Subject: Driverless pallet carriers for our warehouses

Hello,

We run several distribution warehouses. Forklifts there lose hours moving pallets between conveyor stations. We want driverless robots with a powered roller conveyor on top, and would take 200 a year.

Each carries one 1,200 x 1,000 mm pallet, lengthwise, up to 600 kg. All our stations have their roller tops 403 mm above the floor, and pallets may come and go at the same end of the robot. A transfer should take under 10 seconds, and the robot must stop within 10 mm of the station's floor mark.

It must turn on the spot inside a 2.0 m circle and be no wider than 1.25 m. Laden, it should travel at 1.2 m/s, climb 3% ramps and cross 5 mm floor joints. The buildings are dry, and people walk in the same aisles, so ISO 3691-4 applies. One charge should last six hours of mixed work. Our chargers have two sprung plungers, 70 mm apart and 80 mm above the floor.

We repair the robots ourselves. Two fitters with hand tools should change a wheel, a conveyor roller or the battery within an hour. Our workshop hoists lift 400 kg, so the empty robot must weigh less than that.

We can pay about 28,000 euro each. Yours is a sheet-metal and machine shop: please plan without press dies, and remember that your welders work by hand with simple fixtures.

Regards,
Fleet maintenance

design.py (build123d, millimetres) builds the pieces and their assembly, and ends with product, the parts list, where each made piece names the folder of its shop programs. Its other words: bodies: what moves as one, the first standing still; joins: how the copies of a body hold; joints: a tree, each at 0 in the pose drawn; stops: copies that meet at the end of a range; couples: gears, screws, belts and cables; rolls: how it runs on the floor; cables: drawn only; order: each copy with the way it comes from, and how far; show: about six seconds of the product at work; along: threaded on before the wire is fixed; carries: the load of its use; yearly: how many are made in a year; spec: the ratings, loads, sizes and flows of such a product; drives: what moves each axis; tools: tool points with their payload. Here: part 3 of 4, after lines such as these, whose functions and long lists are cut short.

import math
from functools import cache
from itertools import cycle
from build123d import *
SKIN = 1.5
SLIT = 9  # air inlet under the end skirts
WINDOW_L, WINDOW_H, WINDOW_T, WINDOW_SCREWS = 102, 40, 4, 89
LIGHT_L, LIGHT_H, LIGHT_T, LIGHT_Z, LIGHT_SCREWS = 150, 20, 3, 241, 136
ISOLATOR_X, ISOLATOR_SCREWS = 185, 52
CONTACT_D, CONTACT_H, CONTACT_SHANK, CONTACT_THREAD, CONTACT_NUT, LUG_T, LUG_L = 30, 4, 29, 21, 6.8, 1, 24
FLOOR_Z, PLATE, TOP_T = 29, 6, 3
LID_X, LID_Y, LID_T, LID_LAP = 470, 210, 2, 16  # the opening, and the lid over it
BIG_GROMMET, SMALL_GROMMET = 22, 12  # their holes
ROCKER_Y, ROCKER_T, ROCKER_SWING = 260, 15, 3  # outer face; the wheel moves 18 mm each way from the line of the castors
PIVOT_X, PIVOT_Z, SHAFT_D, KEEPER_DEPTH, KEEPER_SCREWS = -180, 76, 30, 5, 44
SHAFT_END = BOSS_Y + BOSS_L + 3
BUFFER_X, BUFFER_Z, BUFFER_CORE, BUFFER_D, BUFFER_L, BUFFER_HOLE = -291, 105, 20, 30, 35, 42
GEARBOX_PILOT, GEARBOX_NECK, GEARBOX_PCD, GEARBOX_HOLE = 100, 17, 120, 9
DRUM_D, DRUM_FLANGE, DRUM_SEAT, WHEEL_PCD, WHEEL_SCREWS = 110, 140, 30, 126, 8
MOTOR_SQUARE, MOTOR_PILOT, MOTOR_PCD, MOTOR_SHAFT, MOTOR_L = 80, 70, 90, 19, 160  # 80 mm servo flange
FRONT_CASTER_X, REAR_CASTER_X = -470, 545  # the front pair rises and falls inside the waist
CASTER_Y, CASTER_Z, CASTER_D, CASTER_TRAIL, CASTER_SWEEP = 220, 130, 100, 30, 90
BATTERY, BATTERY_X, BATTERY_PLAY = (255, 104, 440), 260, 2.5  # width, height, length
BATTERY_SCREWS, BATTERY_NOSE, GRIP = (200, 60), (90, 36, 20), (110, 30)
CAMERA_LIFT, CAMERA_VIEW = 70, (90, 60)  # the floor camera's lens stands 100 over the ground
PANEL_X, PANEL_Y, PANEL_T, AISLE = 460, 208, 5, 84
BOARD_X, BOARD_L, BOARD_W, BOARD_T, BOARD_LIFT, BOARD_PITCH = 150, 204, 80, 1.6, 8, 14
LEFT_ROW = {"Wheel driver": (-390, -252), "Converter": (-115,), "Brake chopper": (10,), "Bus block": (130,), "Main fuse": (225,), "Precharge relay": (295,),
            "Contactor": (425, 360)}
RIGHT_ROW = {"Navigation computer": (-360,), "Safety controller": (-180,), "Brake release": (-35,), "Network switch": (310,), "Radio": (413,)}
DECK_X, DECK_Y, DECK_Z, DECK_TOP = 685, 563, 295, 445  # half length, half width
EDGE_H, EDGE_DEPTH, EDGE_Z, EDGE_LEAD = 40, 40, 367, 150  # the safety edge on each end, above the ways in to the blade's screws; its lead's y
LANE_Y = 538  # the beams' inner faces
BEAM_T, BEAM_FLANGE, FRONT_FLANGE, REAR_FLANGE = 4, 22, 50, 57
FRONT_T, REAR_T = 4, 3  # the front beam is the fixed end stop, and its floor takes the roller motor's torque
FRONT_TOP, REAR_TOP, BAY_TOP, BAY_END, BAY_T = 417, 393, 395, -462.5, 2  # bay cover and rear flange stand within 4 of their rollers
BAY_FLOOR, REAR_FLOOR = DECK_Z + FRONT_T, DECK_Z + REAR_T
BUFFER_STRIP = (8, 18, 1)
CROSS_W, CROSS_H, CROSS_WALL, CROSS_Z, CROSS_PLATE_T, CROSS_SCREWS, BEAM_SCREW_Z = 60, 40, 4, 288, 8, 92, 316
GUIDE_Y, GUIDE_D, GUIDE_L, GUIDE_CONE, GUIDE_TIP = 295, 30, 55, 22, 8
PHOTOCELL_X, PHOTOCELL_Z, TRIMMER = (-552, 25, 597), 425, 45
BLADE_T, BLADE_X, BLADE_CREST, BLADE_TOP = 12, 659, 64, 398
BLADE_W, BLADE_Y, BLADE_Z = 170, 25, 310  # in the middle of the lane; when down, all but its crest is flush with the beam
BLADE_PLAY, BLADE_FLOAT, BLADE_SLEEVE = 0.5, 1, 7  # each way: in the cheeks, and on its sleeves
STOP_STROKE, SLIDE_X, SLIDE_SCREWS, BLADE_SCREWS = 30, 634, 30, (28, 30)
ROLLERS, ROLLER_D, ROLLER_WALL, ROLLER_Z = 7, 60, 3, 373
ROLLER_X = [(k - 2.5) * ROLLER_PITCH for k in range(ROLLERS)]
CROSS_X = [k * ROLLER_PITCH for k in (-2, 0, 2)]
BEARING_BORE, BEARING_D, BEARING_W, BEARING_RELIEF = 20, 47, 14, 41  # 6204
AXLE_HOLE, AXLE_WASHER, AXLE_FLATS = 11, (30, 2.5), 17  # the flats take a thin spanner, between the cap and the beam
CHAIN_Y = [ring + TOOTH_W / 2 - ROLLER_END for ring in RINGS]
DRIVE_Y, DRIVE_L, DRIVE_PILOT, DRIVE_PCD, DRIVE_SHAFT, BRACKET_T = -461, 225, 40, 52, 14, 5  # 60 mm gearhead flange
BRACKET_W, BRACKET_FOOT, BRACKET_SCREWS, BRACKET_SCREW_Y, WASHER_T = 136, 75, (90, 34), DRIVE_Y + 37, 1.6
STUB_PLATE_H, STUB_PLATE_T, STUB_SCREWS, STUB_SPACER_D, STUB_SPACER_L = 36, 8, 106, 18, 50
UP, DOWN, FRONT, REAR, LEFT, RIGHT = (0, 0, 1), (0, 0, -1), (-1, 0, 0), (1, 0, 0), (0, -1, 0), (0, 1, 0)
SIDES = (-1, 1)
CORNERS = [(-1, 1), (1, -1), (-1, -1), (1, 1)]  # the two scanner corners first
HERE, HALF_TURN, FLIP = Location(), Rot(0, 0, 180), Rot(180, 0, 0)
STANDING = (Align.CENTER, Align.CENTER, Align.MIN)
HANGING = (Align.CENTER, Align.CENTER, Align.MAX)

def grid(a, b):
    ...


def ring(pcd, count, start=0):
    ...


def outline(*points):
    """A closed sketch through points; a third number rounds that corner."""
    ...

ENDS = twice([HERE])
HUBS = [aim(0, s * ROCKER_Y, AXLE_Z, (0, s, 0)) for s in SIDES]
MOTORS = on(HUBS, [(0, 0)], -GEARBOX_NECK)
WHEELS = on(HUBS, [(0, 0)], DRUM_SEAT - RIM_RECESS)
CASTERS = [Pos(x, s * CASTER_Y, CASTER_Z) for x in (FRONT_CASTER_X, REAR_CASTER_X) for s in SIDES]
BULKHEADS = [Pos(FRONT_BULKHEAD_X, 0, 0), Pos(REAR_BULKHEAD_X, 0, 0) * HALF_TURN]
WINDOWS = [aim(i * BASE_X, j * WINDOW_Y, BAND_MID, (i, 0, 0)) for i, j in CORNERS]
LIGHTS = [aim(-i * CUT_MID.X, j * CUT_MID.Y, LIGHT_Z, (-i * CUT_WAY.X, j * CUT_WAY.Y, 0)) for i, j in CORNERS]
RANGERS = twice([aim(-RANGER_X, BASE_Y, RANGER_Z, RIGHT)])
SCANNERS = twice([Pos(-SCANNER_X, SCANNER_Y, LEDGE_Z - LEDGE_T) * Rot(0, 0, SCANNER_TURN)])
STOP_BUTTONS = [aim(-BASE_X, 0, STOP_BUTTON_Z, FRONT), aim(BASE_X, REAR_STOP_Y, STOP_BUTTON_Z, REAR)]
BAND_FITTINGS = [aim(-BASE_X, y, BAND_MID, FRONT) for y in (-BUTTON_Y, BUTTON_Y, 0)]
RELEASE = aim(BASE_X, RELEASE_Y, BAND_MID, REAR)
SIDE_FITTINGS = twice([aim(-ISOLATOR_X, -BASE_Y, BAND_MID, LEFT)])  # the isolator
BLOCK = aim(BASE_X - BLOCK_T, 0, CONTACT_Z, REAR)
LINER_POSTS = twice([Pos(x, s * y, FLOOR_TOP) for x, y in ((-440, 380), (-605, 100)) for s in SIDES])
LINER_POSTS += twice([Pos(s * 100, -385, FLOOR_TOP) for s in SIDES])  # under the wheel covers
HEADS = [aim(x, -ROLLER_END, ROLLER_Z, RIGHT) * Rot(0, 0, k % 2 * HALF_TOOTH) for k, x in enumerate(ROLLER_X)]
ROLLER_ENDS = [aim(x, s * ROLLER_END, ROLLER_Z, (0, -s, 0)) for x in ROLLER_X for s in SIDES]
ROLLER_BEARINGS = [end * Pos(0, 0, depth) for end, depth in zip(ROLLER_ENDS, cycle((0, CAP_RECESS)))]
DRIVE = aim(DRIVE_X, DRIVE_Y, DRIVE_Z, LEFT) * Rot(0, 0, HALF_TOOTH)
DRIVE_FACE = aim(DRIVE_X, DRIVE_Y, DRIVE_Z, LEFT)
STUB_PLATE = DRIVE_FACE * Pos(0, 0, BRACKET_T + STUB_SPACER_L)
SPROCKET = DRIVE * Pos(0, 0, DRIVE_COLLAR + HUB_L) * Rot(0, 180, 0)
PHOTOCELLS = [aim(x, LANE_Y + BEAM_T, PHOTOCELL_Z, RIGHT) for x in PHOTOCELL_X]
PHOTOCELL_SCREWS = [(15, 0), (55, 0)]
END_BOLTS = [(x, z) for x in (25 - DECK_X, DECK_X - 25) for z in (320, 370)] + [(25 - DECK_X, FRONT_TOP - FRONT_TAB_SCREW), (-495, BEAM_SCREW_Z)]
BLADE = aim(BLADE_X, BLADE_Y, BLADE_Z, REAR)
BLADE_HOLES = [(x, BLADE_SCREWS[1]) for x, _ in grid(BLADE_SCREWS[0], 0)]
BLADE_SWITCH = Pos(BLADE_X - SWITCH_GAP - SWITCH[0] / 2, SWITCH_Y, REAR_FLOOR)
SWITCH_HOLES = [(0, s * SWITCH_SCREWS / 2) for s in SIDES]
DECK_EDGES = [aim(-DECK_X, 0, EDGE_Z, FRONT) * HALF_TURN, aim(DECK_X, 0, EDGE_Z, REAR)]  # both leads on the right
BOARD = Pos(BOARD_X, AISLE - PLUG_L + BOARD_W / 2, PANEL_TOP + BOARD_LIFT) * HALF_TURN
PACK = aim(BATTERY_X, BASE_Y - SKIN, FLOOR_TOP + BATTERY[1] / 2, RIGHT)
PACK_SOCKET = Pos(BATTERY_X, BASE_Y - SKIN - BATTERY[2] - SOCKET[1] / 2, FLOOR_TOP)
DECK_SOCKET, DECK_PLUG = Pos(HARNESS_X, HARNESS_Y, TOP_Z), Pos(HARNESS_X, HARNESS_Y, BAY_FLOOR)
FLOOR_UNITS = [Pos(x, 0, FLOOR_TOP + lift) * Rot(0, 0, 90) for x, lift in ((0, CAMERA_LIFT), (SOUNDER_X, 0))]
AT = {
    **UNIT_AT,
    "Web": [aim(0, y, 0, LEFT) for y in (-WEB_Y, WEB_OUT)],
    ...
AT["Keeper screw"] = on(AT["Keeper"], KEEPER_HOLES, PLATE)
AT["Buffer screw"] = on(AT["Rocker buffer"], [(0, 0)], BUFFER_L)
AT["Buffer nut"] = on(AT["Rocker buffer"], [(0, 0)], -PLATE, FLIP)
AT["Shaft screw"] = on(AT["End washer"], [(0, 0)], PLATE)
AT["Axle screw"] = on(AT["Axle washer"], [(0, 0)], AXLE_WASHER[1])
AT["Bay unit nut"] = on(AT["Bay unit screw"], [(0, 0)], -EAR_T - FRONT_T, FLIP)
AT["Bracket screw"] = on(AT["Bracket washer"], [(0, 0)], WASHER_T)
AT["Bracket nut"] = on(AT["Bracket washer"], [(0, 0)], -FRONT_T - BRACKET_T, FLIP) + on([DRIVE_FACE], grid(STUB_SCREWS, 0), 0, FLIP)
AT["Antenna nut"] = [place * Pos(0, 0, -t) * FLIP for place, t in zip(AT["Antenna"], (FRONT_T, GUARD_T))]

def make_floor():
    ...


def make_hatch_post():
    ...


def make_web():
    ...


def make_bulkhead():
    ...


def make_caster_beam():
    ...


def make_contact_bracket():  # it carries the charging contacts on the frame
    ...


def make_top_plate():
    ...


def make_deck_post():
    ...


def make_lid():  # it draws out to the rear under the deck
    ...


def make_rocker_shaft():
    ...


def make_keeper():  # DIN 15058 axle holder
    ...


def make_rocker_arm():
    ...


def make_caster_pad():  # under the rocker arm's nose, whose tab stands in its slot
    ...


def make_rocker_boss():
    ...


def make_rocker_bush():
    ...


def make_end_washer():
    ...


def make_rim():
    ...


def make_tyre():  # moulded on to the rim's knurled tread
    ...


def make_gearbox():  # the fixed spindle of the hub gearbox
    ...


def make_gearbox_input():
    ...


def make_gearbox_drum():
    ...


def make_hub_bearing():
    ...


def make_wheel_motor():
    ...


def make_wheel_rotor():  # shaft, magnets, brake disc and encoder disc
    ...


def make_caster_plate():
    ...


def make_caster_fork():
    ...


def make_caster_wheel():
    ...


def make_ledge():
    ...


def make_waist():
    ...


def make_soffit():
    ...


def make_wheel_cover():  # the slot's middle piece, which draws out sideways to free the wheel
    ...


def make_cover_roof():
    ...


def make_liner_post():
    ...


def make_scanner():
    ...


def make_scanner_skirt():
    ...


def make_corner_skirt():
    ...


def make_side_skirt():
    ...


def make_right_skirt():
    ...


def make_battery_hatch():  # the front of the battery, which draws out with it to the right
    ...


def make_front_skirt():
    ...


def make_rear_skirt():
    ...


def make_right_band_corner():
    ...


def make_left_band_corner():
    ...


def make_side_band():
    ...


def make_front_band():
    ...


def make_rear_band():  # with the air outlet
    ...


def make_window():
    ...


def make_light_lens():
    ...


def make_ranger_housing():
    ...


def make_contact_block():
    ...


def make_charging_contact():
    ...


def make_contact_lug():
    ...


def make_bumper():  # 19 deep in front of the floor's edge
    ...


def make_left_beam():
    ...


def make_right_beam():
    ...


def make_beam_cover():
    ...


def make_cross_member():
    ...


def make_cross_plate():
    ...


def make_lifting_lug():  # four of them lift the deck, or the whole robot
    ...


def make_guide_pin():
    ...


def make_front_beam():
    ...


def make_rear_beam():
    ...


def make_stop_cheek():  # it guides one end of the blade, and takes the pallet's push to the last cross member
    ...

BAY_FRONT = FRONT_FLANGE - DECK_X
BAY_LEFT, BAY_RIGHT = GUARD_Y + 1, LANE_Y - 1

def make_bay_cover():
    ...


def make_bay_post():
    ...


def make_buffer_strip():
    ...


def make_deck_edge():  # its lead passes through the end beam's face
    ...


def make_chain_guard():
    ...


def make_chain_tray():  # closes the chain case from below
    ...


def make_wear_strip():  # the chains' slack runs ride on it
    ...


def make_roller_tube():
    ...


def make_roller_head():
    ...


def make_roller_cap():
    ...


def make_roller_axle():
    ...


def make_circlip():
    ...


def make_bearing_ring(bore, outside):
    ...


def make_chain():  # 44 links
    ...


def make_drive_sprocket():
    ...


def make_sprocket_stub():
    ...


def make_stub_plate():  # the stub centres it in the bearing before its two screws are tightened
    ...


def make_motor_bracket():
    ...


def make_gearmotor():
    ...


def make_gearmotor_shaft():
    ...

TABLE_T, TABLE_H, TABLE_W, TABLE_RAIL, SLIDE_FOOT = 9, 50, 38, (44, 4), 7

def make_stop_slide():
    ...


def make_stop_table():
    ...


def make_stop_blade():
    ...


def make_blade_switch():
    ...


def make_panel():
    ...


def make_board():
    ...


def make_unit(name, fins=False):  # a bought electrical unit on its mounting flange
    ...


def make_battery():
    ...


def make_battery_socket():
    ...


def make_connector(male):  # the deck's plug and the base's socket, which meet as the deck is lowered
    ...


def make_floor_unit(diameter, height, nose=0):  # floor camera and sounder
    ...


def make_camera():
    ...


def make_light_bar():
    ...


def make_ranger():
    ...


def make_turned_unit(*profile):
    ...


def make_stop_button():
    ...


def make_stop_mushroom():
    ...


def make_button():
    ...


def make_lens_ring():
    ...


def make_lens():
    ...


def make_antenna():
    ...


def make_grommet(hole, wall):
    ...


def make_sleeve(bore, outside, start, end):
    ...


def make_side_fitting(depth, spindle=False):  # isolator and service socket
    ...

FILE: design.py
@cache
def make_isolator_knob():
    with BuildPart() as knob:
        revolve(Plane.XZ * outline((0, -20), (8, -20), (8, -14), (4, -14), (4, 10 - SKIN), (11, 10 - SKIN), (16, 16), (16, 24, 2), (0, 24)), Axis.Z)
        with Locations((0, 0, 24)):
            Box(28, 7, 6, align=STANDING)
    return knob.part


@cache
def make_photocell():
    with BuildPart() as cell:
        with Locations((23, 0)):
            Box(76, 18, 12, align=STANDING)
        Cylinder(7.5, 3, align=HANGING)
        with Locations((TRIMMER, 0)):
            Cylinder(4, 2, align=HANGING)
        with Locations(*PHOTOCELL_SCREWS):
            Hole(3.4 / 2)
    return cell.part


# ---------------------------------------------------------------- standard fasteners

CAP_HEADS = {3: (5.5, 2.5), 4: (7, 3), 5: (8.5, 4), 6: (10, 5), 8: (13, 6), 10: (16, 8), 12: (18, 10), 16: (24, 14)}  # head, key
BUTTON_HEADS = {3: (5.7, 2), 4: (7.6, 2.5), 5: (9.5, 3), 6: (10.5, 4)}
# Screws in the running gear, the deck frame, the axles and the roller drive are set in medium threadlocker.
SCREWS = {
    "Keeper screw": ("ISO4762", 6, 12), "Buffer screw": ("ISO4762", 12, 60), "Shaft screw": ("ISO4762", 10, 25),
    "Gearbox screw": ("ISO4762", 8, 25), "Motor screw": ("ISO4762", 5, 20), "Wheel screw": ("ISO4762", 6, 45),
    "Caster screw": ("ISO4762", 10, 20), "Battery screw": ("ISO7380", 5, 10), "Floor unit screw": ("ISO4762", 4, 8),
    "Unit screw": ("ISO4762", 4, 8), "Board screw": ("ISO7380", 3, 6), "Panel screw": ("ISO4762", 6, 12),
    "Liner screw": ("ISO7380", 6, 16), "Scanner screw": ("ISO4762", 3, 8), "Corner skirt screw": ("ISO7380", 5, 12),
    "End skirt screw": ("ISO7380", 5, 20), "Side skirt screw": ("ISO7380", 5, 8), "Band screw": ("ISO7380", 4, 6),
    "Lid screw": ("ISO7380", 4, 6), "Window screw": ("ISO7380", 3, 12), "Light screw": ("ISO7380", 3, 12),
    "Ranger screw": ("ISO7380", 4, 10), "Side fitting screw": ("ISO7380", 4, 10), "Block screw": ("ISO7380", 5, 16),
    "Cross screw": ("ISO4762", 8, 12), "Deck screw": ("ISO4762", 12, 25), "End beam screw": ("ISO4762", 6, 16),
    "Beam cover screw": ("ISO7380", 4, 6), "Axle screw": ("ISO4762", 10, 20), "Set screw": ("ISO4026", 5, 6),
    "Gearmotor screw": ("ISO4762", 5, 14), "Bracket screw": ("ISO4762", 8, 20), "Bay unit screw": ("ISO4762", 4, 12),
    "Bay screw": ("ISO7380", 6, 12), "Guard screw": ("ISO7380", 5, 8), "Photocell screw": ("ISO4762", 3, 16),
    "Slide screw": ("ISO7380", 5, 12), "Blade screw": ("ISO7380", 5, 20), "Tray screw": ("ISO7380", 4, 6),
    "Hatch screw": ("ISO7380", 5, 12), "Socket screw": ("ISO7380", 4, 8),
    "Stub screw": ("ISO4762", 10, 20), "Stub plate screw": ("ISO4762", 8, 70), "Switch screw": ("ISO7380", 4, 10),
}


@cache
def make_screw(standard, d, length):
    shank = [(0, -length), (0.38 * d, -length), (d / 2, 0.12 * d - length)]
    head, key = (CAP_HEADS if standard == "ISO4762" else BUTTON_HEADS)[d]
    top, profile = {
        "ISO4762": (d, [(d / 2, 0), (head / 2, 0), (head / 2, 0.9 * d), (head / 2 - 0.1 * d, d)]),
        "ISO7380": (0.55 * d, [(d / 2, 0), (head / 2, 0), (head / 2, 0.08 * d), (0.38 * head, 0.36 * d), (0.22 * head, 0.55 * d)]),
        "ISO4026": (0, [(d / 2, 0)]),
    }[standard]
    with BuildPart() as screw:
        revolve(Plane.XZ * outline(*shank, *profile, (0, top)), Axis.Z)
        with BuildSketch(Plane.XY.offset(top)):
            RegularPolygon(key / 2, 6, major_radius=False)
        extrude(amount=-0.4 * d, mode=Mode.SUBTRACT)
    return screw.part


def screw(name):
    return make_screw(*SCREWS[name])


@cache
def make_nut(d, flats, height, nylon=0):
    with BuildPart() as nut:
        with BuildSketch():
            RegularPolygon(flats / 2, 6, major_radius=False)
        extrude(amount=height)
        if nylon:
            Cylinder(flats / 2 - 0.6, height + nylon, align=STANDING)
        Hole(d / 2)
    return nut.part


def make_clinch_nut(d, shank, body, height):
    return make_turned_unit((d / 2, -0.9), (shank / 2, -0.9), (shank / 2, 0), (body / 2, 0), (body / 2, height), (d / 2, height))


@cache
def make_hexagon_spacer(d, flats, length, stud):
    with BuildPart() as spacer:
        with BuildSketch():
            RegularPolygon(flats / 2, 6, major_radius=False)
        extrude(amount=length)
        Cylinder(d / 2, stud, align=HANGING)
        with Locations((0, 0, length)):
            Hole(d / 2, 2 * d)
    return spacer.part


if __name__ == "__main__":
    assembly = Compound(children=[
        HERE * make_floor(),  # Floor-1
        *[p * make_web() for p in AT["Web"]],  # Web
        *[p * make_bulkhead() for p in BULKHEADS],  # Bulkhead
        Pos(REAR_CASTER_X, 0, CASTER_Z) * HALF_TURN * make_caster_beam(),  # Caster beam-1
        HERE * make_contact_bracket(),  # Contact bracket-1
        *[p * make_hatch_post() for p in AT["Hatch post"]],  # Hatch post
        HERE * make_top_plate(),  # Top plate-1
        *[p * make_deck_post() for p in AT["Deck post"]],  # Deck post
        HERE * make_lid(),  # Lid-1
        Pos(PIVOT_X, 0, PIVOT_Z) * make_rocker_shaft(),  # Rocker shaft-1
        *[p * make_keeper() for p in AT["Keeper"]],  # Keeper
        *[p * make_sleeve(12.2, BUFFER_CORE, 0, BUFFER_L) for p in AT["Rocker buffer"]],  # Buffer core
        *[p * make_sleeve(BUFFER_CORE, BUFFER_D, 12, BUFFER_L - 1) for p in AT["Rocker buffer"]],  # Rocker buffer
        *[p * make_rocker_arm() for p in AT["Rocker arm"]],  # Rocker arm
        *[p * make_rocker_boss() for p in AT["Rocker boss"]],  # Rocker boss
        *[p * make_rocker_bush() for p in AT["Rocker bush"]],  # Rocker bush
        *[p * make_caster_pad() for p in AT["Caster pad"]],  # Caster pad
        *[p * make_end_washer() for p in AT["End washer"]],  # End washer
        *[p * make_gearbox() for p in HUBS],  # Gearbox
        *[p * make_gearbox_input() for p in HUBS],  # Gearbox input
        *[p * make_gearbox_drum() for p in HUBS],  # Gearbox drum
        *[p * make_hub_bearing() for p in AT["Hub bearing"]],  # Hub bearing
        *[p * make_wheel_motor() for p in MOTORS],  # Wheel motor
        *[p * make_wheel_rotor() for p in MOTORS],  # Wheel rotor
        *[p * make_rim() for p in WHEELS],  # Rim
        *[p * make_tyre() for p in WHEELS],  # Tyre
        *[p * make_caster_plate() for p in CASTERS],  # Caster plate
        *[p * make_caster_fork() for p in CASTERS],  # Caster fork
        *[p * make_caster_wheel() for p in AT["Caster wheel"]],  # Caster wheel
        PACK * make_battery(),  # Battery-1
        PACK * make_battery_hatch(),  # Battery hatch-1
        PACK_SOCKET * make_battery_socket(),  # Battery socket-1

        *[p * make_hexagon_spacer(4, 7, CAMERA_LIFT, PLATE) for p in AT["Camera spacer"]],  # Camera spacer
        FLOOR_UNITS[0] * make_floor_unit(60, 50, 36),  # Floor camera-1
        FLOOR_UNITS[1] * make_floor_unit(66, 34),  # Sounder-1
        HERE * make_panel(),  # Panel-1
        *[p * make_unit("Wheel driver", True) for p in AT["Wheel driver"]],  # Wheel driver
        *[p * make_unit("Converter", True) for p in AT["Converter"]],  # Converter
        *[p * make_unit("Brake chopper", True) for p in AT["Brake chopper"]],  # Brake chopper
        *[p * make_unit("Bus block") for p in AT["Bus block"]],  # Bus block
        *[p * make_unit("Contactor") for p in AT["Contactor"]],  # Contactor
        *[p * make_unit("Precharge relay") for p in AT["Precharge relay"]],  # Precharge relay
        *[p * make_unit("Main fuse") for p in AT["Main fuse"]],  # Main fuse
        *[p * make_unit("Navigation computer", True) for p in AT["Navigation computer"]],  # Navigation computer
        *[p * make_unit("Safety controller") for p in AT["Safety controller"]],  # Safety controller
        *[p * make_unit("Brake release") for p in AT["Brake release"]],  # Brake release
        *[p * make_unit("Network switch") for p in AT["Network switch"]],  # Network switch
        *[p * make_unit("Radio") for p in AT["Radio"]],  # Radio
        BOARD * make_board(),  # Board-1
        *[p * make_hexagon_spacer(3, 5.5, BOARD_LIFT, PANEL_T) for p in AT["Board spacer"]],  # Board spacer
        *[p * make_ledge() for p in ENDS],  # Ledge
        *[p * make_waist() for p in ENDS],  # Waist
        *[p * make_soffit() for p in ENDS],  # Soffit
        *[p * make_wheel_cover() for p in ENDS],  # Wheel cover
        *[p * make_cover_roof() for p in ENDS],  # Cover roof
        *[p * make_liner_post() for p in LINER_POSTS],  # Liner post
        *[p * make_scanner() for p in SCANNERS],  # Scanner
        *[p * make_bumper() for p in ENDS],  # Bumper
        *[p * make_scanner_skirt() for p in ENDS],  # Scanner skirt
        *[p * make_corner_skirt() for p in ENDS],  # Corner skirt
        HERE * make_side_skirt(),  # Side skirt-1
        HERE * make_right_skirt(),  # Right skirt-1
        HERE * make_front_skirt(),  # Front skirt-1
        HERE * make_rear_skirt(),  # Rear skirt-1
        *[p * make_right_band_corner() for p in ENDS],  # Right band corner
        *[p * make_left_band_corner() for p in ENDS],  # Left band corner
        *[p * make_side_band() for p in ENDS],  # Side band
        HERE * make_front_band(),  # Front band-1
        HERE * make_rear_band(),  # Rear band-1
        *[p * make_window() for p in WINDOWS],  # Window
        *[p * make_camera() for p in WINDOWS],  # Depth camera
        *[p * make_light_lens() for p in LIGHTS],  # Light lens
        *[p * make_light_bar() for p in LIGHTS],  # Light bar
        *[p * make_ranger_housing() for p in RANGERS],  # Ranger housing
        *[p * make_ranger() for p in RANGERS],  # Ranger
        *[p * make_stop_button() for p in STOP_BUTTONS],  # Stop button
        *[p * make_stop_mushroom() for p in STOP_BUTTONS],  # Stop mushroom
        *[p * make_button() for p in (*BAND_FITTINGS[:2], RELEASE)],  # Button
        BAND_FITTINGS[2] * make_lens_ring(),  # Front camera-1
        BAND_FITTINGS[2] * make_lens(),  # Front lens-1
        SIDE_FITTINGS[0] * make_side_fitting(45, True),  # Isolator-1
        SIDE_FITTINGS[0] * make_isolator_knob(),  # Isolator knob-1
        SIDE_FITTINGS[1] * make_side_fitting(30),  # Service socket-1
        BLOCK * make_contact_block(),  # Contact block-1
        *[p * make_charging_contact() for p in AT["Charging contact"]],  # Charging contact
        *[p * make_contact_lug() for p in AT["Contact lug"]],  # Contact lug
        HERE * make_left_beam(),  # Left beam-1
        HERE * make_right_beam(),  # Right beam-1
        *[p * make_beam_cover() for p in ENDS],  # Beam cover
        *[p * make_cross_member() for p in AT["Cross member"]],  # Cross member
        *[p * make_cross_plate() for p in AT["Cross plate"]],  # Cross plate
        *[p * make_lifting_lug() for p in AT["Lifting lug"]],  # Lifting lug
        *[p * make_guide_pin() for p in AT["Guide pin"]],  # Guide pin
        HERE * make_front_beam(),  # Front beam-1
        HERE * make_rear_beam(),  # Rear beam-1
        *[p * make_deck_edge() for p in DECK_EDGES],  # Deck edge
        *[p * make_stop_cheek() for p in AT["Stop cheek"]],  # Stop cheek
        HERE * make_bay_cover(),  # Bay cover-1
        *[p * make_bay_post() for p in AT["Bay post"]],  # Bay post
        Pos(BAY_FRONT + BAY_T + BUFFER_STRIP[0] / 2, (BAY_LEFT + BAY_RIGHT) / 2, FRONT_TOP - BUFFER_STRIP[1] / 2) * make_buffer_strip(),  # Buffer strip-1
        HERE * make_chain_guard(),  # Chain guard-1
        HERE * make_chain_tray(),  # Chain tray-1
        Pos(CROSS_X[0] - CROSS_W / 2 + 4, sum(CHAIN_Y) / 2, CROSS_Z + CROSS_H + SKIN) * make_wear_strip(),  # Wear strip-1
        *[p * make_roller_tube() for p in AT["Roller tube"]],  # Roller tube
        *[p * make_roller_head() for p in HEADS],  # Roller head
        *[p * make_roller_cap() for p in ROLLER_ENDS[1::2]],  # Roller cap
        *[p * make_roller_axle() for p in AT["Roller axle"]],  # Roller axle
        *[p * make_bearing_ring(BEARING_BORE, 28.6) for p in (*ROLLER_BEARINGS, SPROCKET)],  # Bearing inner ring
        *[p * make_bearing_ring(29.2, BEARING_D) for p in (*ROLLER_BEARINGS, SPROCKET)],  # Bearing outer ring
        *[p * make_circlip() for p in AT["Circlip"]],  # Circlip
        *[p * make_chain() for p in AT["Chain"]],  # Chain
        HERE * make_motor_bracket(),  # Motor bracket-1
        DRIVE_FACE * make_gearmotor(),  # Gearmotor-1
        DRIVE * make_gearmotor_shaft(),  # Gearmotor shaft-1
        SPROCKET * make_drive_sprocket(),  # Drive sprocket-1
        STUB_PLATE * FLIP * make_sprocket_stub(),  # Sprocket stub-1
        STUB_PLATE * make_stub_plate(),  # Stub plate-1
        *[p * make_sleeve(8.4, STUB_SPACER_D, 0, STUB_SPACER_L) for p in AT["Stub spacer"]],  # Stub spacer
        *[p * make_unit("Roller driver", True) for p in AT["Roller driver"]],  # Roller driver
        *[p * make_unit("Deck terminal") for p in AT["Deck terminal"]],  # Deck terminal
        Pos(SLIDE_X, BLADE_Y, REAR_FLOOR) * make_stop_slide(),  # Stop slide-1
        BLADE * Pos(0, 0, -BLADE_FLOAT) * make_stop_table(),  # Stop table-1
        BLADE * make_stop_blade(),  # Stop blade-1
        *[p * make_sleeve(5.2, BLADE_SLEEVE, 0, BLADE_T + 2 * BLADE_FLOAT) for p in AT["Blade sleeve"]],  # Blade sleeve
        BLADE_SWITCH * make_blade_switch(),  # Blade switch-1
        *[p * make_photocell() for p in PHOTOCELLS],  # Photocell
        *[p * make_antenna() for p in AT["Antenna"]],  # Antenna
        DECK_SOCKET * make_connector(False),  # Deck socket-1
        DECK_PLUG * make_connector(True),  # Deck plug-1
        *[p * make_grommet(BIG_GROMMET, BEAM_T) for p in AT["Beam grommet"]],  # Beam grommet
        *[p * make_grommet(SMALL_GROMMET, REAR_T) for p in AT["Antenna grommet"]],  # Antenna grommet
        *[p * make_grommet(SMALL_GROMMET, SKIN) for p in AT["Tray grommet"]],  # Tray grommet
        *[p * make_clinch_nut(5, 6.4, 8.7, 2) for p in AT["Skirt nut"]],  # Skirt nut
        *[p * make_clinch_nut(6, 8.7, 11, 4) for p in AT["End beam nut"]],  # End beam nut
        *[p * make_clinch_nut(4, 5.4, 7.9, 2) for p in AT["Bay unit nut"]],  # Bay unit nut
        *[p * make_clinch_nut(8, 10.5, 12.7, 5.5) for p in AT["Bracket nut"]],  # Bracket nut
        *[p * make_sleeve(8.4, 16, 0, WASHER_T) for p in AT["Bracket washer"]],  # Bracket washer
        *[p * make_sleeve(10.5, AXLE_WASHER[0], 0, AXLE_WASHER[1]) for p in AT["Axle washer"]],  # Axle washer
        *[p * make_sleeve(5.3, 12, 0, SLIT) for p in AT["Skirt spacer"]],  # Skirt spacer
        *[p * make_nut(22, 27, 4) for p in AT["Panel nut"]],  # Panel nut
        *[p * make_nut(12, 18, 10.8, 3.6) for p in AT["Buffer nut"]],  # Buffer nut
        *[p * make_nut(8, 13, CONTACT_NUT) for p in AT["Contact nut"]],  # Contact nut
        *[p * make_nut(12, 18, 6) for p in AT["Antenna nut"]],  # Antenna nut
        *[p * screw("Keeper screw") for p in AT["Keeper screw"]],  # Keeper screw
        *[p * screw("Buffer screw") for p in AT["Buffer screw"]],  # Buffer screw
        *[p * screw("Shaft screw") for p in AT["Shaft screw"]],  # Shaft screw
        *[p * screw("Gearbox screw") for p in AT["Gearbox screw"]],  # Gearbox screw
        *[p * screw("Motor screw") for p in AT["Motor screw"]],  # Motor screw
        *[p * screw("Wheel screw") for p in AT["Wheel screw"]],  # Wheel screw
        *[p * screw("Caster screw") for p in AT["Caster screw"]],  # Caster screw
        *[p * screw("Battery screw") for p in AT["Battery screw"]],  # Battery screw
        *[p * screw("Hatch screw") for p in AT["Hatch screw"]],  # Hatch screw
        *[p * screw("Floor unit screw") for p in AT["Floor unit screw"]],  # Floor unit screw
        *[p * screw("Socket screw") for p in AT["Socket screw"]],  # Socket screw
        *[p * screw("Unit screw") for p in AT["Unit screw"]],  # Unit screw
        *[p * screw("Board screw") for p in AT["Board screw"]],  # Board screw
        *[p * screw("Panel screw") for p in AT["Panel screw"]],  # Panel screw
        *[p * screw("Liner screw") for p in AT["Liner screw"]],  # Liner screw
        *[p * screw("Scanner screw") for p in AT["Scanner screw"]],  # Scanner screw
        *[p * screw("Corner skirt screw") for p in AT["Corner skirt screw"]],  # Corner skirt screw
        *[p * screw("End skirt screw") for p in AT["End skirt screw"]],  # End skirt screw
        *[p * screw("Side skirt screw") for p in AT["Side skirt screw"]],  # Side skirt screw
        *[p * screw("Band screw") for p in AT["Band screw"]],  # Band screw
        *[p * screw("Lid screw") for p in AT["Lid screw"]],  # Lid screw
        *[p * screw("Window screw") for p in AT["Window screw"]],  # Window screw
        *[p * screw("Light screw") for p in AT["Light screw"]],  # Light screw
        *[p * screw("Ranger screw") for p in AT["Ranger screw"]],  # Ranger screw
        *[p * screw("Side fitting screw") for p in AT["Side fitting screw"]],  # Side fitting screw
        *[p * screw("Block screw") for p in AT["Block screw"]],  # Block screw
        *[p * screw("Cross screw") for p in AT["Cross screw"]],  # Cross screw
        *[p * screw("Deck screw") for p in AT["Deck screw"]],  # Deck screw
        *[p * screw("End beam screw") for p in AT["End beam screw"]],  # End beam screw
        *[p * screw("Beam cover screw") for p in AT["Beam cover screw"]],  # Beam cover screw
        *[p * screw("Axle screw") for p in AT["Axle screw"]],  # Axle screw
        *[p * screw("Set screw") for p in AT["Set screw"]],  # Set screw
        *[p * screw("Gearmotor screw") for p in AT["Gearmotor screw"]],  # Gearmotor screw
        *[p * screw("Stub screw") for p in AT["Stub screw"]],  # Stub screw
        *[p * screw("Stub plate screw") for p in AT["Stub plate screw"]],  # Stub plate screw
        *[p * screw("Bracket screw") for p in AT["Bracket screw"]],  # Bracket screw
        *[p * screw("Bay unit screw") for p in AT["Bay unit screw"]],  # Bay unit screw
        *[p * screw("Bay screw") for p in AT["Bay screw"]],  # Bay screw
        *[p * screw("Guard screw") for p in AT["Guard screw"]],  # Guard screw
        *[p * screw("Tray screw") for p in AT["Tray screw"]],  # Tray screw
        *[p * screw("Photocell screw") for p in AT["Photocell screw"]],  # Photocell screw
        *[p * screw("Slide screw") for p in AT["Slide screw"]],  # Slide screw
        *[p * screw("Switch screw") for p in AT["Switch screw"]],  # Switch screw
        *[p * screw("Blade screw") for p in AT["Blade screw"]],  # Blade screw
    ])


# ---------------------------------------------------------------- product

def named(piece, *numbers):
    """Copies of a piece by their numbers; all of them if none is given."""
    return [f"{piece}-{n}" for n in numbers or range(1, len(AT[piece]) + 1)]


def share(piece, k, each):
    """The k-th set of copies, counted from 1, where each set has that many."""
    return named(piece, *range((k - 1) * each + 1, k * each + 1))


def axis(place, along=UP):
    return [round(v, 6) for v in (place * Pos(along)).position - place.position]


def spot(place):
    return [round(v, 3) for v in place.position]


def made(material, finish):
    return {"material": material, "finish": finish}


def bought(name, finish, grams, *threads, **more):
    return {"bought": name, "finish": finish, "grams": grams, **({"threads": sum(threads, [])} if threads else {}), **more}


def thread(d, pitch, points, start, end, male=False):
    return [{"male": male, "d": d, "pitch": pitch, "from": [x, y, start], "to": [x, y, end]} for x, y in points]


S235, S355, DC01, C45 = "mild steel S235", "structural steel S355", "steel DC01", "steel C45"
BLACK, GREY, CHARCOAL, ZINC = "#252527 paint", "#626164 paint", "#403f42 paint", "zinc steel"
GEARBOX = "planetary hub gearbox 20:1, 130 N m, wheel load 500 kg, sealed"
SERVO = "servo motor 48 V 750 W 3000 rpm, 80 mm flange, with 24 V brake 3 N m and safety encoder"
CASTER = "twin-wheel swivel castor 100 mm, polyurethane, 500 kg, plate 135 x 110"
GEARMOTOR = "brushless gear motor 48 V 400 W, 45:1, 40 N m, 64 N m peak, with Hall sensors and 24 V brake"
STOP_SLIDE = "electric slide actuator 24 V 10 W, stroke 30 mm, 60 mm/s, 50 N, 80 N peak, self-locking, with end switches"
STOP_BUTTON = "emergency stop button 22 mm, latching, two break contacts 24 V 3 A"
ISOLATOR = "battery isolator switch 60 V 100 A"
FRONT_CAMERA = "panel camera M22, USB 5 V 1 W"
RUBBER_BUSH = "rubber-metal bush 12 x 30 x 35"
M22 = thread(22, 1, [(0, 0)], 0, -14, male=True)

PIECES = {
    **{name: made(S235, BLACK) for name in ("Floor", "Web", "Bulkhead", "Caster beam", "Top plate", "Deck post", "Rocker arm", "Rocker boss", "Liner post", "Hatch post",
                                            "Caster pad", "Contact bracket")},
    **{name: made(DC01, BLACK) for name in ("Ledge", "Waist", "Soffit", "Wheel cover", "Cover roof")},
    **{name: made(DC01, GREY) for name in ("Scanner skirt", "Corner skirt", "Side skirt", "Right skirt", "Front skirt", "Rear skirt", "Right band corner",
                                           "Left band corner", "Side band", "Front band", "Rear band", "Bay cover", "Battery hatch")},
    **{name: made(S235, CHARCOAL) for name in ("Left beam", "Right beam", "Cross plate", "Front beam", "Rear beam", "Chain guard", "Lifting lug", "Guide pin")},
    **{name: made(DC01, CHARCOAL) for name in ("Beam cover", "Chain tray")},
    **{name: made(S235, ZINC) for name in ("Keeper", "End washer", "Motor bracket", "Roller tube", "Stub plate")},
    **{name: made(S355, CHARCOAL) for name in ("Cross member", "Stop cheek")},
    "Bay post": made(S235, GREY),
    "Lid": made("aluminium 5052-H32", BLACK),
    "Panel": made("aluminium 5052-H32", "aluminium"),
    "Rocker shaft": made("hardened shaft steel", "steel"),
    "Rocker bush": made("phosphor bronze", "bronze"),
    "Rim": made("aluminium 6061-T6", "black anodised aluminium"),
    "Tyre": made("TPU", "#d9601c plastic"),
    "Board": made("FR4", "green"),
    "Window": made("acrylic", "#c9c9cc plastic"),
    "Light lens": made("acrylic", "#303032 plastic"),
    "Ranger housing": made("aluminium 6061-T6", "aluminium"),
    "Contact block": made("acetal (POM)", "black plastic"),
    "Charging contact": {**made("brass C360", "brass"), "threads": thread(8, 1.25, [(0, 0)], -CONTACT_SHANK, CONTACT_THREAD - CONTACT_SHANK, male=True)},
    "Buffer strip": made("rubber EPDM", "black rubber"),
    "Roller head": made(C45, ZINC),
    "Roller cap": made("acetal (POM)", "black plastic"),
    "Roller axle": made(C45, "steel"),
    "Sprocket stub": made("free-cutting steel 11SMnPb30", "blackened steel"),
    "Drive sprocket": made(C45, "blackened steel"),
    "Stop blade": made(S235, BLACK),
}
for piece, facts in PIECES.items():
    facts["folder"] = piece.lower().replace(" ", "_")
PIECES.update({
    "Gearbox": bought(GEARBOX, "blackened steel", 2600, thread(8, 1.25, ring(GEARBOX_PCD, 6), 0, 14), thread(5, 0.8, ring(MOTOR_PCD, 4, 45), -GEARBOX_NECK, 13 - GEARBOX_NECK)),
    "Gearbox input": bought(GEARBOX, "steel", 350),
    "Gearbox drum": bought(GEARBOX, "blackened steel", 2700, thread(6, 1, ring(WHEEL_PCD, WHEEL_SCREWS), DRUM_SEAT, 15.5)),
    "Hub bearing": bought(GEARBOX, "steel", 110),
    "Wheel motor": bought(SERVO, "black paint", 2700),
    "Wheel rotor": bought(SERVO, "steel", 1000),
    "Caster plate": bought(CASTER, ZINC, 1050),
    "Caster fork": bought(CASTER, ZINC, 1000),
    "Caster wheel": bought(CASTER, "#38383a plastic", 1300),
    "Buffer core": bought(RUBBER_BUSH, ZINC, 54),
    "Rocker buffer": bought(RUBBER_BUSH, "black rubber", 10, material="rubber NR"),
    "Battery": bought("LiFePO4 battery 48 V 40 Ah, 60 A, 120 A peak, with protection board, thermistor, CAN, a switched and fused 20 A charge port and a blind-mate plug",
                      "#2c5f9e paint", 18000, thread(5, 0.8, grid(*BATTERY_SCREWS), 0, -12)),
    "Battery socket": bought("floating blind-mate socket 60 V, two 120 A, two 30 A and four signal terminals", "black plastic", 340),
    "Deck socket": bought("floating blind-mate socket 60 V, two 35 A, twenty signal and two coaxial terminals", "black plastic", 110),
    "Deck plug": bought("blind-mate plug 60 V, two 35 A, twenty signal and two coaxial terminals", "black plastic", 100),
    "Floor camera": bought("floor-code camera with ring light, USB 5 V 3 W", "black plastic", 220),
    "Sounder": bought("sounder 24 V 2 W", "black plastic", 120),
    "Wheel driver": bought("servo driver 48 V, 20 A, 60 A peak, with 24 V logic supply, brake output and release input, safe stop 1, safe encoder output and CAN",
                           "black anodised aluminium", 620),
    "Brake chopper": bought("brake chopper 48 V, 80 A peak, with finned 0.7 ohm resistor and thermal switch", "black anodised aluminium", 520),
    "Precharge relay": bought("precharge relay 60 V 10 A with 22 ohm resistor, coil 24 V 1 W", "#dcd8cc plastic", 110),
    "Brake release": bought("brake release unit 24 V 3 A, with its own NiMH cells, charger and fuse", "#77797c plastic", 480),
    "Converter": bought("DC converter 48 V to 24 V, 10 A, with input fuse", "aluminium", 620),
    "Bus block": bought("fused distribution block 60 V 100 A, branches 40, 40, 40 and 20 A", "#77797c plastic", 280),
    "Contactor": bought("DC contactor 60 V 100 A, coil 24 V 4 W with suppressor and mirror contact", "#dcd8cc plastic", 380),
    "Main fuse": bought("fuse 80 V 80 A in covered holder", "#a02820 plastic", 110),
    "Navigation computer": bought("fanless navigation computer 24 V 35 W, with gyroscope, two CAN, two Ethernet and six USB", "#55585c paint", 1400),
    "Safety controller": bought("two-channel safety controller 24 V 8 W, with speed monitor for two encoders, field switching and Ethernet", "#e8c21a plastic", 640),
    "Network switch": bought("Ethernet switch 24 V 4 W, with PoE", "#30507a paint", 280),
    "Radio": bought("wireless client, PoE 24 V 5 W", "#d8d8d8 plastic", 220),
    "Roller driver": bought("brushless driver 48 V, 12 A, 25 A peak, with two-channel safe torque off, safe 24 V brake output and CAN", "black anodised aluminium", 360),
    "Deck terminal": bought("CAN input and output module 24 V 2 W, with 2 A outputs on a supply of their own", "#77797c plastic", 260),
    "Scanner": bought("safety laser scanner 270 degrees, switched fields, 24 V 4 W", "black plastic", 650),
    "Bumper": bought("safety edge 24 V, two-channel, mitred frame made to size", "#2d2d2d rubber", 320, material="rubber EPDM"),
    "Deck edge": bought("safety edge 24 V, two-channel, 1126 x 40 x 40, 5 mm to trip and 15 mm overtravel", "#2d2d2d rubber", 1100, material="rubber EPDM"),
    "Depth camera": bought("depth camera, USB 5 V 2 W", "black plastic", 90, thread(3, 0.5, grid(WINDOW_SCREWS, 0), -SKIN, -11)),
    "Light bar": bought("LED light bar 24 V 3 W", "#505050 plastic", 45, thread(3, 0.5, grid(LIGHT_SCREWS, 0), -SKIN, -11)),
    "Ranger": bought("time-of-flight line sensor 24 V 1 W", "black plastic", 40),
    "Stop button": bought(STOP_BUTTON, "#f0c040 plastic", 30, M22),
    "Stop mushroom": bought(STOP_BUTTON, "#d82018 plastic", 12),
    "Button": bought("stainless push button 22 mm, 24 V 2 A", "stainless steel", 40, M22),
    "Front camera": bought(FRONT_CAMERA, "aluminium", 40, M22),
    "Front lens": bought(FRONT_CAMERA, "#303032 plastic", 2),
    "Isolator": bought(ISOLATOR, "black plastic", 210, thread(4, 0.7, grid(ISOLATOR_SCREWS, 0), -SKIN, -12)),
    "Isolator knob": bought(ISOLATOR, "#a81c24 plastic", 14),
    "Service socket": bought("capped Ethernet panel socket", "black plastic", 70, thread(4, 0.7, grid(ISOLATOR_SCREWS, 0), -SKIN, -12)),
    "Gearmotor": bought(GEARMOTOR, "black paint", 3200, thread(5, 0.8, ring(DRIVE_PCD, 4, 45), 0, -12)),
    "Gearmotor shaft": bought(GEARMOTOR, "steel", 120),
    "Chain": bought("roller chain 08B-1, 44 links, with joining link", "blackened steel", 390),
    "Bearing inner ring": {"bought": "BEARING 6204"},
    "Bearing outer ring": {"bought": "BEARING 6204"},
    "Circlip": bought("circlip DIN 471 20 x 1.2", "blackened steel", 1.3, material="spring steel", flexible=True),
    "Stop slide": bought(STOP_SLIDE, "black anodised aluminium", 330, thread(5, 0.8, [(11, s * SLIDE_SCREWS / 2) for s in SIDES], 0, 12)),
    "Stop table": bought(STOP_SLIDE, "steel", 140, thread(5, 0.8, BLADE_HOLES, 0, -TABLE_T)),
    "Blade switch": bought("inductive safety switch 24 V 1 W, range 4 mm, with two tested outputs", "#e8c21a plastic", 70, thread(4, 0.7, SWITCH_HOLES, 0, 10)),
    "Photocell": bought("photocell with background suppression, 24 V 0.5 W", "black plastic", 30),
    "Antenna": bought("puck antenna 2.4 and 5 GHz, M12 stud", "#4a4a4c plastic", 60, thread(12, 1, [(0, 0)], 0, -14, male=True)),
    **{f"{name} grommet": bought(f"grommet for a {hole} mm hole in {wall} mm sheet", "black rubber", 3, material="rubber EPDM")
       for name, hole, wall in (("Beam", BIG_GROMMET, BEAM_T), ("Antenna", SMALL_GROMMET, REAR_T), ("Tray", SMALL_GROMMET, SKIN))},
    "Wear strip": bought("self-adhesive polyamide wear tape 36 x 1", "black plastic", 42, material="PA6"),
    "Contact lug": bought("crimp ring terminal M8, for 6 mm2", "tin", 3, material="copper"),
    "Skirt spacer": bought("spacer 5.3 x 12 x 9", "blackened steel", 6),
    "Stub spacer": bought("spacer 8.4 x 18 x 50", ZINC, 78),
    "Blade sleeve": bought("spacer 5.2 x 7 x 14", ZINC, 2),
    "Axle washer": bought("large washer ISO 7093 M10", ZINC, 12),
    "Camera spacer": bought("hexagon spacer M4 x 70, male and female", ZINC, 22, thread(4, 0.7, [(0, 0)], 0, -PLATE, male=True),
                            thread(4, 0.7, [(0, 0)], CAMERA_LIFT, CAMERA_LIFT - 8)),
    "Board spacer": bought("hexagon spacer M3 x 8, male and female", "brass", 2, thread(3, 0.5, [(0, 0)], 0, -PANEL_T, male=True), thread(3, 0.5, [(0, 0)], BOARD_LIFT, BOARD_LIFT - 6)),
    "Panel nut": bought("panel nut M22 x 1", "steel", 8, thread(22, 1, [(0, 0)], 0, 4)),
    "Skirt nut": {"bought": "CLINCH M5"},
    "End beam nut": {"bought": "CLINCH M6"},
    "Bay unit nut": {"bought": "CLINCH M4"},
    "Bracket nut": bought("self-clinching nut M8", ZINC, 4, thread(8, 1.25, [(0, 0)], 5.5, -0.9)),
    "Bracket washer": {"bought": "ISO7089 M8"},
    "Buffer nut": {"bought": "ISO7040 M12"},
    "Contact nut": {"bought": "ISO4032 M8"},
    "Antenna nut": {"bought": "ISO4035 M12x1"},
    **{name: {"bought": f"{standard} M{d}x{length}"} for name, (standard, d, length) in SCREWS.items()},
})
for piece in ("Light screw", "Side fitting screw", "Guard screw", "Photocell screw", "Scanner screw"):
    PIECES[piece]["finish"] = "blackened steel"
PIECES["Window screw"]["finish"] = ZINC

SIDE_NAMES = {1: "left", 2: "right"}
CASTER_NAMES = {1: "front left", 2: "front right", 3: "rear left", 4: "rear right"}
ROLLER_NUMBERS = range(1, ROLLERS + 1)
RATIO, SPROCKET_BEARING = 20, len(ROLLER_ENDS) + 1
BODIES, JOINTS, COUPLES, STOPS = {"frame": []}, [], [], []


def hinge(name, base, copies, at, way, **more):
    BODIES[name] = copies
    JOINTS.append({"name": name, "type": "hinge", "on": base, "moves": name, "at": list(at), "axis": list(way), **more})


for k, side in SIDE_NAMES.items():
    hub = spot(HUBS[k - 1])
    hinge(f"{side} rocker", "frame", [f"{p}-{k}" for p in ("Rocker arm", "Rocker boss", "Caster pad", "Caster plate", "Gearbox", "Wheel motor")]
          + share("Rocker bush", k, 2) + share("Gearbox screw", k, 6) + share("Motor screw", k, 4) + share("Caster screw", k, 4),
          (PIVOT_X, hub[1], PIVOT_Z), RIGHT, range=[-ROCKER_SWING, ROCKER_SWING], holds_by="load")  # it stands on its wheel and its castor, so the floor sets its angle
    hinge(f"{side} wheel", f"{side} rocker", [f"{p}-{k}" for p in ("Gearbox drum", "Rim", "Tyre")] + share("Hub bearing", k, 2) + share("Wheel screw", k, WHEEL_SCREWS), hub, LEFT)
    hinge(f"{side} rotor", f"{side} rocker", [f"Wheel rotor-{k}", f"Gearbox input-{k}"], hub, LEFT)
    COUPLES.append({"follows": f"{side} rotor", "drive": f"{side} wheel", "ratio": -RATIO, "between": [f"Gearbox input-{k}", f"Gearbox drum-{k}"], "unit": True})
    STOPS += [{"joint": f"{side} rocker", "at": s * ROCKER_SWING, "between": [f"Rocker arm-{k}", f"Rocker buffer-{k}"]} for s in SIDES]
for k, corner_name in CASTER_NAMES.items():
    hinge(f"{corner_name} swivel", f"{SIDE_NAMES[k]} rocker" if k in SIDE_NAMES else "frame", [f"Caster fork-{k}"], spot(CASTERS[k - 1]), UP)
    hinge(f"{corner_name} caster", f"{corner_name} swivel", [f"Caster wheel-{k}"], spot(AT["Caster wheel"][k - 1]), LEFT)
hinge("roller drive", "frame", ["Gearmotor shaft-1", "Drive sprocket-1", "Set screw-1", f"Bearing outer ring-{SPROCKET_BEARING}"], spot(DRIVE), RIGHT)
for k in ROLLER_NUMBERS:
    hinge(f"roller {k}", "frame", [f"Roller {p}-{k}" for p in ("tube", "head", "cap")] + share("Bearing outer ring", k, 2), (ROLLER_X[k - 1], 0, ROLLER_Z), RIGHT)
    COUPLES.append({"follows": f"roller {k}", "drive": f"roller {k - 1}" if k > 1 else "roller drive",
                    "between": [f"Roller head-{k}", f"Roller head-{k - 1}" if k > 1 else "Drive sprocket-1"], "belt": f"Chain-{k}"})
BODIES["load stop"] = ["Stop table-1", "Stop blade-1", *named("Blade sleeve"), *named("Blade screw")]
JOINTS.append({"name": "load stop", "type": "slide", "on": "frame", "moves": "load stop", "at": spot(BLADE), "axis": list(UP), "range": [0, STOP_STROKE]})
STOPS += [{"joint": "load stop", "at": z, "between": ["Stop table-1", "Stop slide-1"]} for z in (0, STOP_STROKE)]

# MAG fillet welds on the frame, rockers, cross members and rollers; TIG stitch and plug welds on the liners and the bay cover
JOINS = [
    *[[f"{p}-{k}", "Floor-1", "weld"] for p in ("Web", "Bulkhead") for k in (1, 2)],
    *[[f"Web-{k}", other, "weld"] for k in (1, 2) for other in ("Bulkhead-1", "Bulkhead-2", "Caster beam-1", "Top plate-1")],
    *[[copy, "Floor-1", "weld"] for copy in (*named("Hatch post"), "Contact bracket-1")],
    *[[post, other, "weld"] for k, post in enumerate(named("Deck post")) for other in (f"Web-{k % 2 + 1}", "Top plate-1")],
    *[[f"{p}-{k}", f"Rocker arm-{k}", "weld"] for p in ("Rocker boss", "Caster pad") for k in (1, 2)],
    *[[bush, f"Rocker boss-{k}", "press"] for k in (1, 2) for bush in share("Rocker bush", k, 2)],
    *[[f"Tyre-{k}", f"Rim-{k}", "overmould"] for k in (1, 2)],
    *[[f"{p}-{k}", f"Waist-{k}", "weld"] for p in ("Ledge", "Soffit") for k in (1, 2)],
    *[[post, f"Ledge-{k}", "weld"] for k in (1, 2) for post in share("Liner post", k, 4)],
    *[[other, f"Wheel cover-{k}", "weld"] for k in (1, 2) for other in (*share("Liner post", 4 + k, 2), f"Cover roof-{k}")],
    *[[f"Bumper-{k}", "Floor-1", "glue"] for k in (1, 2)],
    ["Deck edge-1", "Front beam-1", "glue"],
    ["Deck edge-2", "Rear beam-1", "glue"],
    *[[nut, skirt, "press"] for k, skirt in enumerate(("Scanner skirt-1", "Scanner skirt-2", "Corner skirt-1", "Corner skirt-2", "Front skirt-1", "Rear skirt-1"), 1)
      for nut in share("Skirt nut", k, 2)],
    *[[plate, f"Cross member-{k}", "weld"] for k in (1, 2, 3) for plate in share("Cross plate", k, 2)],
    *[[copy, member, "weld"] for k, member in enumerate(named("Cross member", 1, 3), 1) for p in ("Lifting lug", "Guide pin") for copy in share(p, k, 2)],
    *[[cheek, other, "weld"] for cheek in named("Stop cheek") for other in ("Rear beam-1", "Cross member-3")],
    *[[nut, "Front beam-1" if place.position.X < 0 else "Rear beam-1", "press"] for nut, place in zip(named("End beam nut"), AT["End beam nut"])],
    *[[nut, wall, "press"] for name, wall in (("Bay unit nut", "Front beam-1"), ("Bracket nut", "Motor bracket-1")) for nut in named(name)],
    *[[post, "Bay cover-1", "weld"] for post in named("Bay post")],
    ["Buffer strip-1", "Bay cover-1", "glue"],
    ["Wear strip-1", "Chain tray-1", "glue"],
    *[[f"Roller {p}-{k}", f"Roller tube-{k}", how] for k in ROLLER_NUMBERS for p, how in (("head", "weld"), ("cap", "press"), ("cap", "snap"))],
    *[[race, f"Roller {p}-{k}", "press"] for k in ROLLER_NUMBERS for race, p in zip(share("Bearing outer ring", k, 2), ("head", "cap"))],
    [f"Bearing outer ring-{SPROCKET_BEARING}", "Drive sprocket-1", "press"],
    # The inner rings are a push fit on the fixed axle, and the circlips keep them on it
    *[[race, f"Roller axle-{k}", "press"] for k in ROLLER_NUMBERS for race in share("Bearing inner ring", k, 2)],
    *[[clip, f"Roller axle-{k}", "snap"] for k in ROLLER_NUMBERS for clip in share("Circlip", k, 2)],
    *[[grommet, wall, "snap"] for name, wall in (("Beam", "Right beam-1"), ("Antenna", "Rear beam-1"), ("Tray", "Chain tray-1")) for grommet in named(f"{name} grommet")],
]


# Order of assembly
def put(copies, way, travel):
    return {"put": [copies] if isinstance(copies, str) else list(copies), "from": list(way), "travel": travel}


def lead_in(copies, *path):
    return {"put": [copies] if isinstance(copies, str) else list(copies), "path": [list(move) for move in path]}


def first(*copies):
    return {"put": list(copies)}


def fit(piece, *numbers, travel=None):
    """Steps that bring these copies in along their own axes, one step for each direction."""
    ways = {}
    for copy in named(piece, *numbers):
        ways.setdefault(tuple(axis(AT[piece][int(copy.rpartition("-")[2]) - 1])), []).append(copy)
    return [put(copies, way, travel or SCREWS[piece][2] + 2) for way, copies in ways.items()]


def fit_set(piece, k, each, travel=None):
    return fit(piece, *range((k - 1) * each + 1, k * each + 1), travel=travel)


def group(name, steps, way, travel):
    return [{"group": name, "steps": steps}, put(f"@{name}", way, travel)]


def back(way):
    return [-v for v in way]


def keeper_steps(k):
    past_top = (0, -40 * SIDES[k - 1], 0), (0, 0, 200)
    return [lead_in(f"Keeper-{k}", (0, 0, 15), *past_top), lead_in(share("Keeper screw", k, 2), *past_top)]


def rocker_steps(k):
    out = axis(HUBS[k - 1])
    wheel = [first(f"Rim-{k}"), {"put": [f"Tyre-{k}"], "in_place": "poured"}]  # injected round the rim in its mould
    steps = [first(f"Rocker arm-{k}"), put(f"Rocker boss-{k}", out, 40), put(f"Caster pad-{k}", DOWN, 20), *fit_set("Rocker bush", k, 2, 30),
             put([f"Gearbox-{k}", f"Gearbox input-{k}", f"Gearbox drum-{k}", *share("Hub bearing", k, 2)], out, 30), *fit_set("Gearbox screw", k, 6),
             put([f"Wheel motor-{k}", f"Wheel rotor-{k}"], back(out), 45), *fit_set("Motor screw", k, 4),
             *group(f"wheel {k}", wheel, out, 60), *fit_set("Wheel screw", k, WHEEL_SCREWS)]
    return group(f"rocker {k}", steps, out, 380)


def liner_steps(k):
    steps = [first(f"Ledge-{k}"), put(share("Liner post", k, 4), DOWN, 10), put(f"Waist-{k}", UP, 10), put(f"Soffit-{k}", UP, 10),
             put(f"Scanner-{k}", DOWN, 60), *fit_set("Scanner screw", k, 4)]
    return group(f"liner {k}", steps, (FRONT, REAR)[k - 1], 680)


def wheel_cover_steps(k):
    steps = [first(f"Wheel cover-{k}"), put(share("Liner post", 4 + k, 2), DOWN, 10), put(f"Cover roof-{k}", UP, 10)]
    return group(f"wheel cover {k}", steps, (LEFT, RIGHT)[k - 1], 100)


def corner_skirt_steps(k):
    i, j = CORNERS[k - 1]
    steps = [first(f"Scanner skirt-{k}" if k < 3 else f"Corner skirt-{k - 2}"), *fit_set("Skirt nut", k, 2, 5)]
    if k < 3:
        housing = [first(f"Ranger housing-{k}"), put(f"Ranger-{k}", (0, -j, 0), 20)]
        steps += [*group(f"ranger {k}", housing, (0, j, 0), 12), *fit_set("Ranger screw", k, 2)]
    return group(f"skirt corner {k}", steps, (i, j, 0), 60)


def end_skirt_steps(k):
    out = (FRONT, REAR)[k - 1]
    steps = [first(("Front skirt-1", "Rear skirt-1")[k - 1]), *fit_set("Skirt nut", 4 + k, 2, 5),
             put([f"Stop button-{k}", f"Stop mushroom-{k}"], out, 45), *fit("Panel nut", k, travel=45)]
    return group(f"end skirt {k}", steps, out, 50)


def band_corner_steps(k):
    i, j = CORNERS[k - 1]
    ahead, aside = axis(WINDOWS[k - 1]), axis(LIGHTS[k - 1])
    steps = [first(f"Right band corner-{k}" if k < 3 else f"Left band corner-{k - 2}"),
             put(f"Light bar-{k}", back(aside), 10), put(f"Light lens-{k}", aside, 10), *fit_set("Light screw", k, 2),
             put(f"Depth camera-{k}", back(ahead), 6), put(f"Window-{k}", ahead, 10), *fit_set("Window screw", k, 2)]
    return group(f"band corner {k}", steps, (i, j, 0), 60)


def bearing(k):
    return [f"Bearing inner ring-{k}", f"Bearing outer ring-{k}"]

def roller_steps(k):
    left, right = 2 * k - 1, 2 * k
    steps = [first(f"Roller tube-{k}"), put(f"Roller head-{k}", LEFT, 25), put(f"Roller cap-{k}", RIGHT, 30),
             put(bearing(right), RIGHT, 20), put(f"Roller axle-{k}", LEFT, 2 * LANE_Y), put(bearing(left), LEFT, 25),
             put(f"Circlip-{left}", LEFT, 10), put(f"Circlip-{right}", RIGHT, 10)]
    past_flange = [(-3, 0, 12)] if k == ROLLERS else []
    return [{"group": f"roller {k}", "steps": steps}, lead_in(f"@roller {k}", *past_flange, (0, 0, 130))]


def cross_member_steps(k):
    steps = [first(f"Cross member-{k}"), *fit_set("Cross plate", k, 2, 10)]
    if k != 2:
        steps += [put(share(p, (k + 1) // 2, 2), way, 10) for p, way in (("Lifting lug", UP), ("Guide pin", DOWN))]
    if k == 3:
        beam = [first("Rear beam-1"), *fit("End beam nut", *end_nuts(1), travel=8), put(named("Stop cheek"), FRONT, 70)]
        steps += [*group("rear beam", beam, REAR, 10), *fit("Antenna grommet", travel=10), put(["Stop slide-1", "Stop table-1"], FRONT, 60),
                  put("Stop blade-1", UP, 90), *fit("Blade sleeve", travel=30), *fit("Blade screw", travel=35), *fit("Slide screw"),
                  put("Blade switch-1", FRONT, 40), *fit("Switch screw")]
    return group(f"cross member {k}", steps, RIGHT, 20)


def end_nuts(end):
    return [k for k, place in enumerate(AT["End beam nut"], 1) if place.position.X * end > 0]


CONTACT_STEPS = [first("Contact block-1"), *fit("Charging contact", travel=32), *fit("Contact nut", 1, 2, travel=20)]
PANEL_STEPS = [first("Panel-1"), *[put(named(unit), UP, 20) for unit in (*LEFT_ROW, *RIGHT_ROW)], *fit("Unit screw"),
               *fit("Board spacer", travel=10), put("Board-1", UP, 10), *fit("Board screw")]
DRIVE_STEPS = [first("Motor bracket-1"), *fit("Bracket nut", travel=5), put(["Gearmotor-1", "Gearmotor shaft-1"], RIGHT, 50), *fit("Gearmotor screw"),
               *group("sprocket", [first("Drive sprocket-1"), put(bearing(SPROCKET_BEARING), LEFT, 20)], LEFT, 35), *fit("Set screw"), *fit("Stub spacer", travel=10),
               *group("stub", [first("Stub plate-1"), put("Sprocket stub-1", RIGHT, 10), *fit("Stub screw")], LEFT, 25), *fit("Stub plate screw")]
DECK_STEPS = [
    first("Left beam-1"), *[step for k in (1, 2, 3) for step in cross_member_steps(k)], *fit_set("Cross screw", 1, 6),
    {"group": "tray", "steps": [first("Chain tray-1"), put("Wear strip-1", UP, 5)]}, lead_in("@tray", (0, 0, 2), (-56, 0, 0), (0, 0, 160)),
    *fit("Tray screw"), *fit("Tray grommet", travel=10),
    *group("front beam", [first("Front beam-1"), *fit("End beam nut", *end_nuts(-1), travel=8), *fit("Bay unit nut", travel=5),
                          put("Antenna-1", UP, 20), *fit("Antenna nut", 1, travel=15)], FRONT, 230), *fit_set("End beam screw", 1, len(END_BOLTS)),
    *group("right beam", [first("Right beam-1"), *fit("Beam grommet", travel=10), put(named("Photocell", 1, 2, 3), RIGHT, 25), *fit("Photocell screw")], RIGHT, 20),
    *fit_set("Cross screw", 2, 6), *fit_set("End beam screw", 2, len(END_BOLTS)),
    *[step for k in ROLLER_NUMBERS for step in roller_steps(k)], *fit("Axle washer", travel=5), *fit("Axle screw"),
    {"group": "roller drive", "steps": DRIVE_STEPS}, lead_in("@roller drive", (0, 0, 3), (36, 0, 0), (0, 0, 150)), *fit("Bracket washer", travel=5), *fit("Bracket screw"),
    *[{"put": [chain], "in_place": "opened"} for chain in named("Chain")],
    put(["Roller driver-1", "Deck terminal-1", "Deck plug-1"], UP, 150), *fit("Bay unit screw"),
    *group("guard", [first("Chain guard-1"), put("Antenna-2", UP, 20), *fit("Antenna nut", 2, travel=15)], UP, 120), *fit("Guard screw"),
    *group("bay cover", [first("Bay cover-1"), put(named("Bay post"), DOWN, 10), put("Buffer strip-1", REAR, 10)], UP, 150), *fit("Bay screw"),
    put("Beam cover-1", LEFT, 30), put("Beam cover-2", RIGHT, 30), *fit("Beam cover screw"),
    put("Deck edge-1", FRONT, 50), put("Deck edge-2", REAR, 50),
]
ORDER = [
    first("Floor-1"), put(named("Web"), UP, 20), put(named("Bulkhead", 1, 2), UP, 260), put("Caster beam-1", REAR, 180),
    put(named("Hatch post"), RIGHT, 20), put("Contact bracket-1", UP, 20), put("Top plate-1", UP, 20), put(named("Deck post"), UP, 60),
    put("Rocker shaft-1", LEFT, 2 * SHAFT_END), *keeper_steps(1), *keeper_steps(2),
    *[put([f"Buffer core-{k}", f"Rocker buffer-{k}"], axis(HUBS[k - 1]), 20) for k in (1, 2)], *fit("Buffer screw"), *fit("Buffer nut", travel=25),
    *rocker_steps(1), *rocker_steps(2), *fit("End washer", travel=10), *fit("Shaft screw"),
    *[put([f"Caster {p}-{k}" for p in ("plate", "fork", "wheel")], DOWN, 135) for k in CASTER_NAMES], *fit("Caster screw"),
    *group("contacts", CONTACT_STEPS, REAR, 20),
    *[lead_in(copies, (-18, 0, 0), (0, 0, 70), (100, 0, 0)) for copies in (named("Block screw"), named("Contact lug"), named("Contact nut", 3, 4))],
    *fit("Camera spacer", travel=10), put(["Floor camera-1", "Sounder-1", "Battery socket-1"], UP, 260), *fit("Floor unit screw", travel=260),
    *group("panel", PANEL_STEPS, UP, 120), *fit("Panel screw"),
    *liner_steps(1), *liner_steps(2), *wheel_cover_steps(1), *wheel_cover_steps(2),
    *fit("Liner screw"), put("Bumper-1", FRONT, 260), put("Bumper-2", REAR, 260),
    *[step for k in (1, 2, 3, 4) for step in corner_skirt_steps(k)], *fit("Corner skirt screw"),
    put(named("Skirt spacer", 1, 2), UP, 5), put(named("Skirt spacer", 3, 4), UP, 5), *end_skirt_steps(1), *end_skirt_steps(2), *fit("End skirt screw"),
    put("Side skirt-1", LEFT, 35), put("Right skirt-1", RIGHT, 35), *fit("Side skirt screw"),
    *[step for k in (1, 2, 3, 4) for step in band_corner_steps(k)],
    *group("front band", [first("Front band-1"), put(named("Button", 1, 2), FRONT, 45), put(["Front camera-1", "Front lens-1"], FRONT, 45), *fit("Panel nut", 3, 4, 5, travel=45)], FRONT, 50),
    *group("rear band", [first("Rear band-1"), put("Button-3", REAR, 45), *fit("Panel nut", 6, travel=45)], REAR, 50),
    *group("left band", [first("Side band-1"), put(["Isolator-1", "Isolator knob-1"], RIGHT, 35), *fit_set("Side fitting screw", 1, 2)], LEFT, 55),
    *group("right band", [first("Side band-2"), put("Service socket-1", LEFT, 15), *fit_set("Side fitting screw", 2, 2)], RIGHT, 45), *fit("Band screw"),
    put("Deck socket-1", UP, 35), *fit("Socket screw"),
    *group("deck", DECK_STEPS, UP, GUIDE_L + 15), *fit("Deck screw", travel=45), lead_in("Lid-1", (0, 0, 4), (DECK_X + EDGE_DEPTH + LID_X + 30, 0, 0)), *fit("Lid screw"),
    *group("battery", [first("Battery-1"), put("Battery hatch-1", RIGHT, 10), *fit("Battery screw")], RIGHT, BATTERY[2] + 30), *fit("Hatch screw"),
]
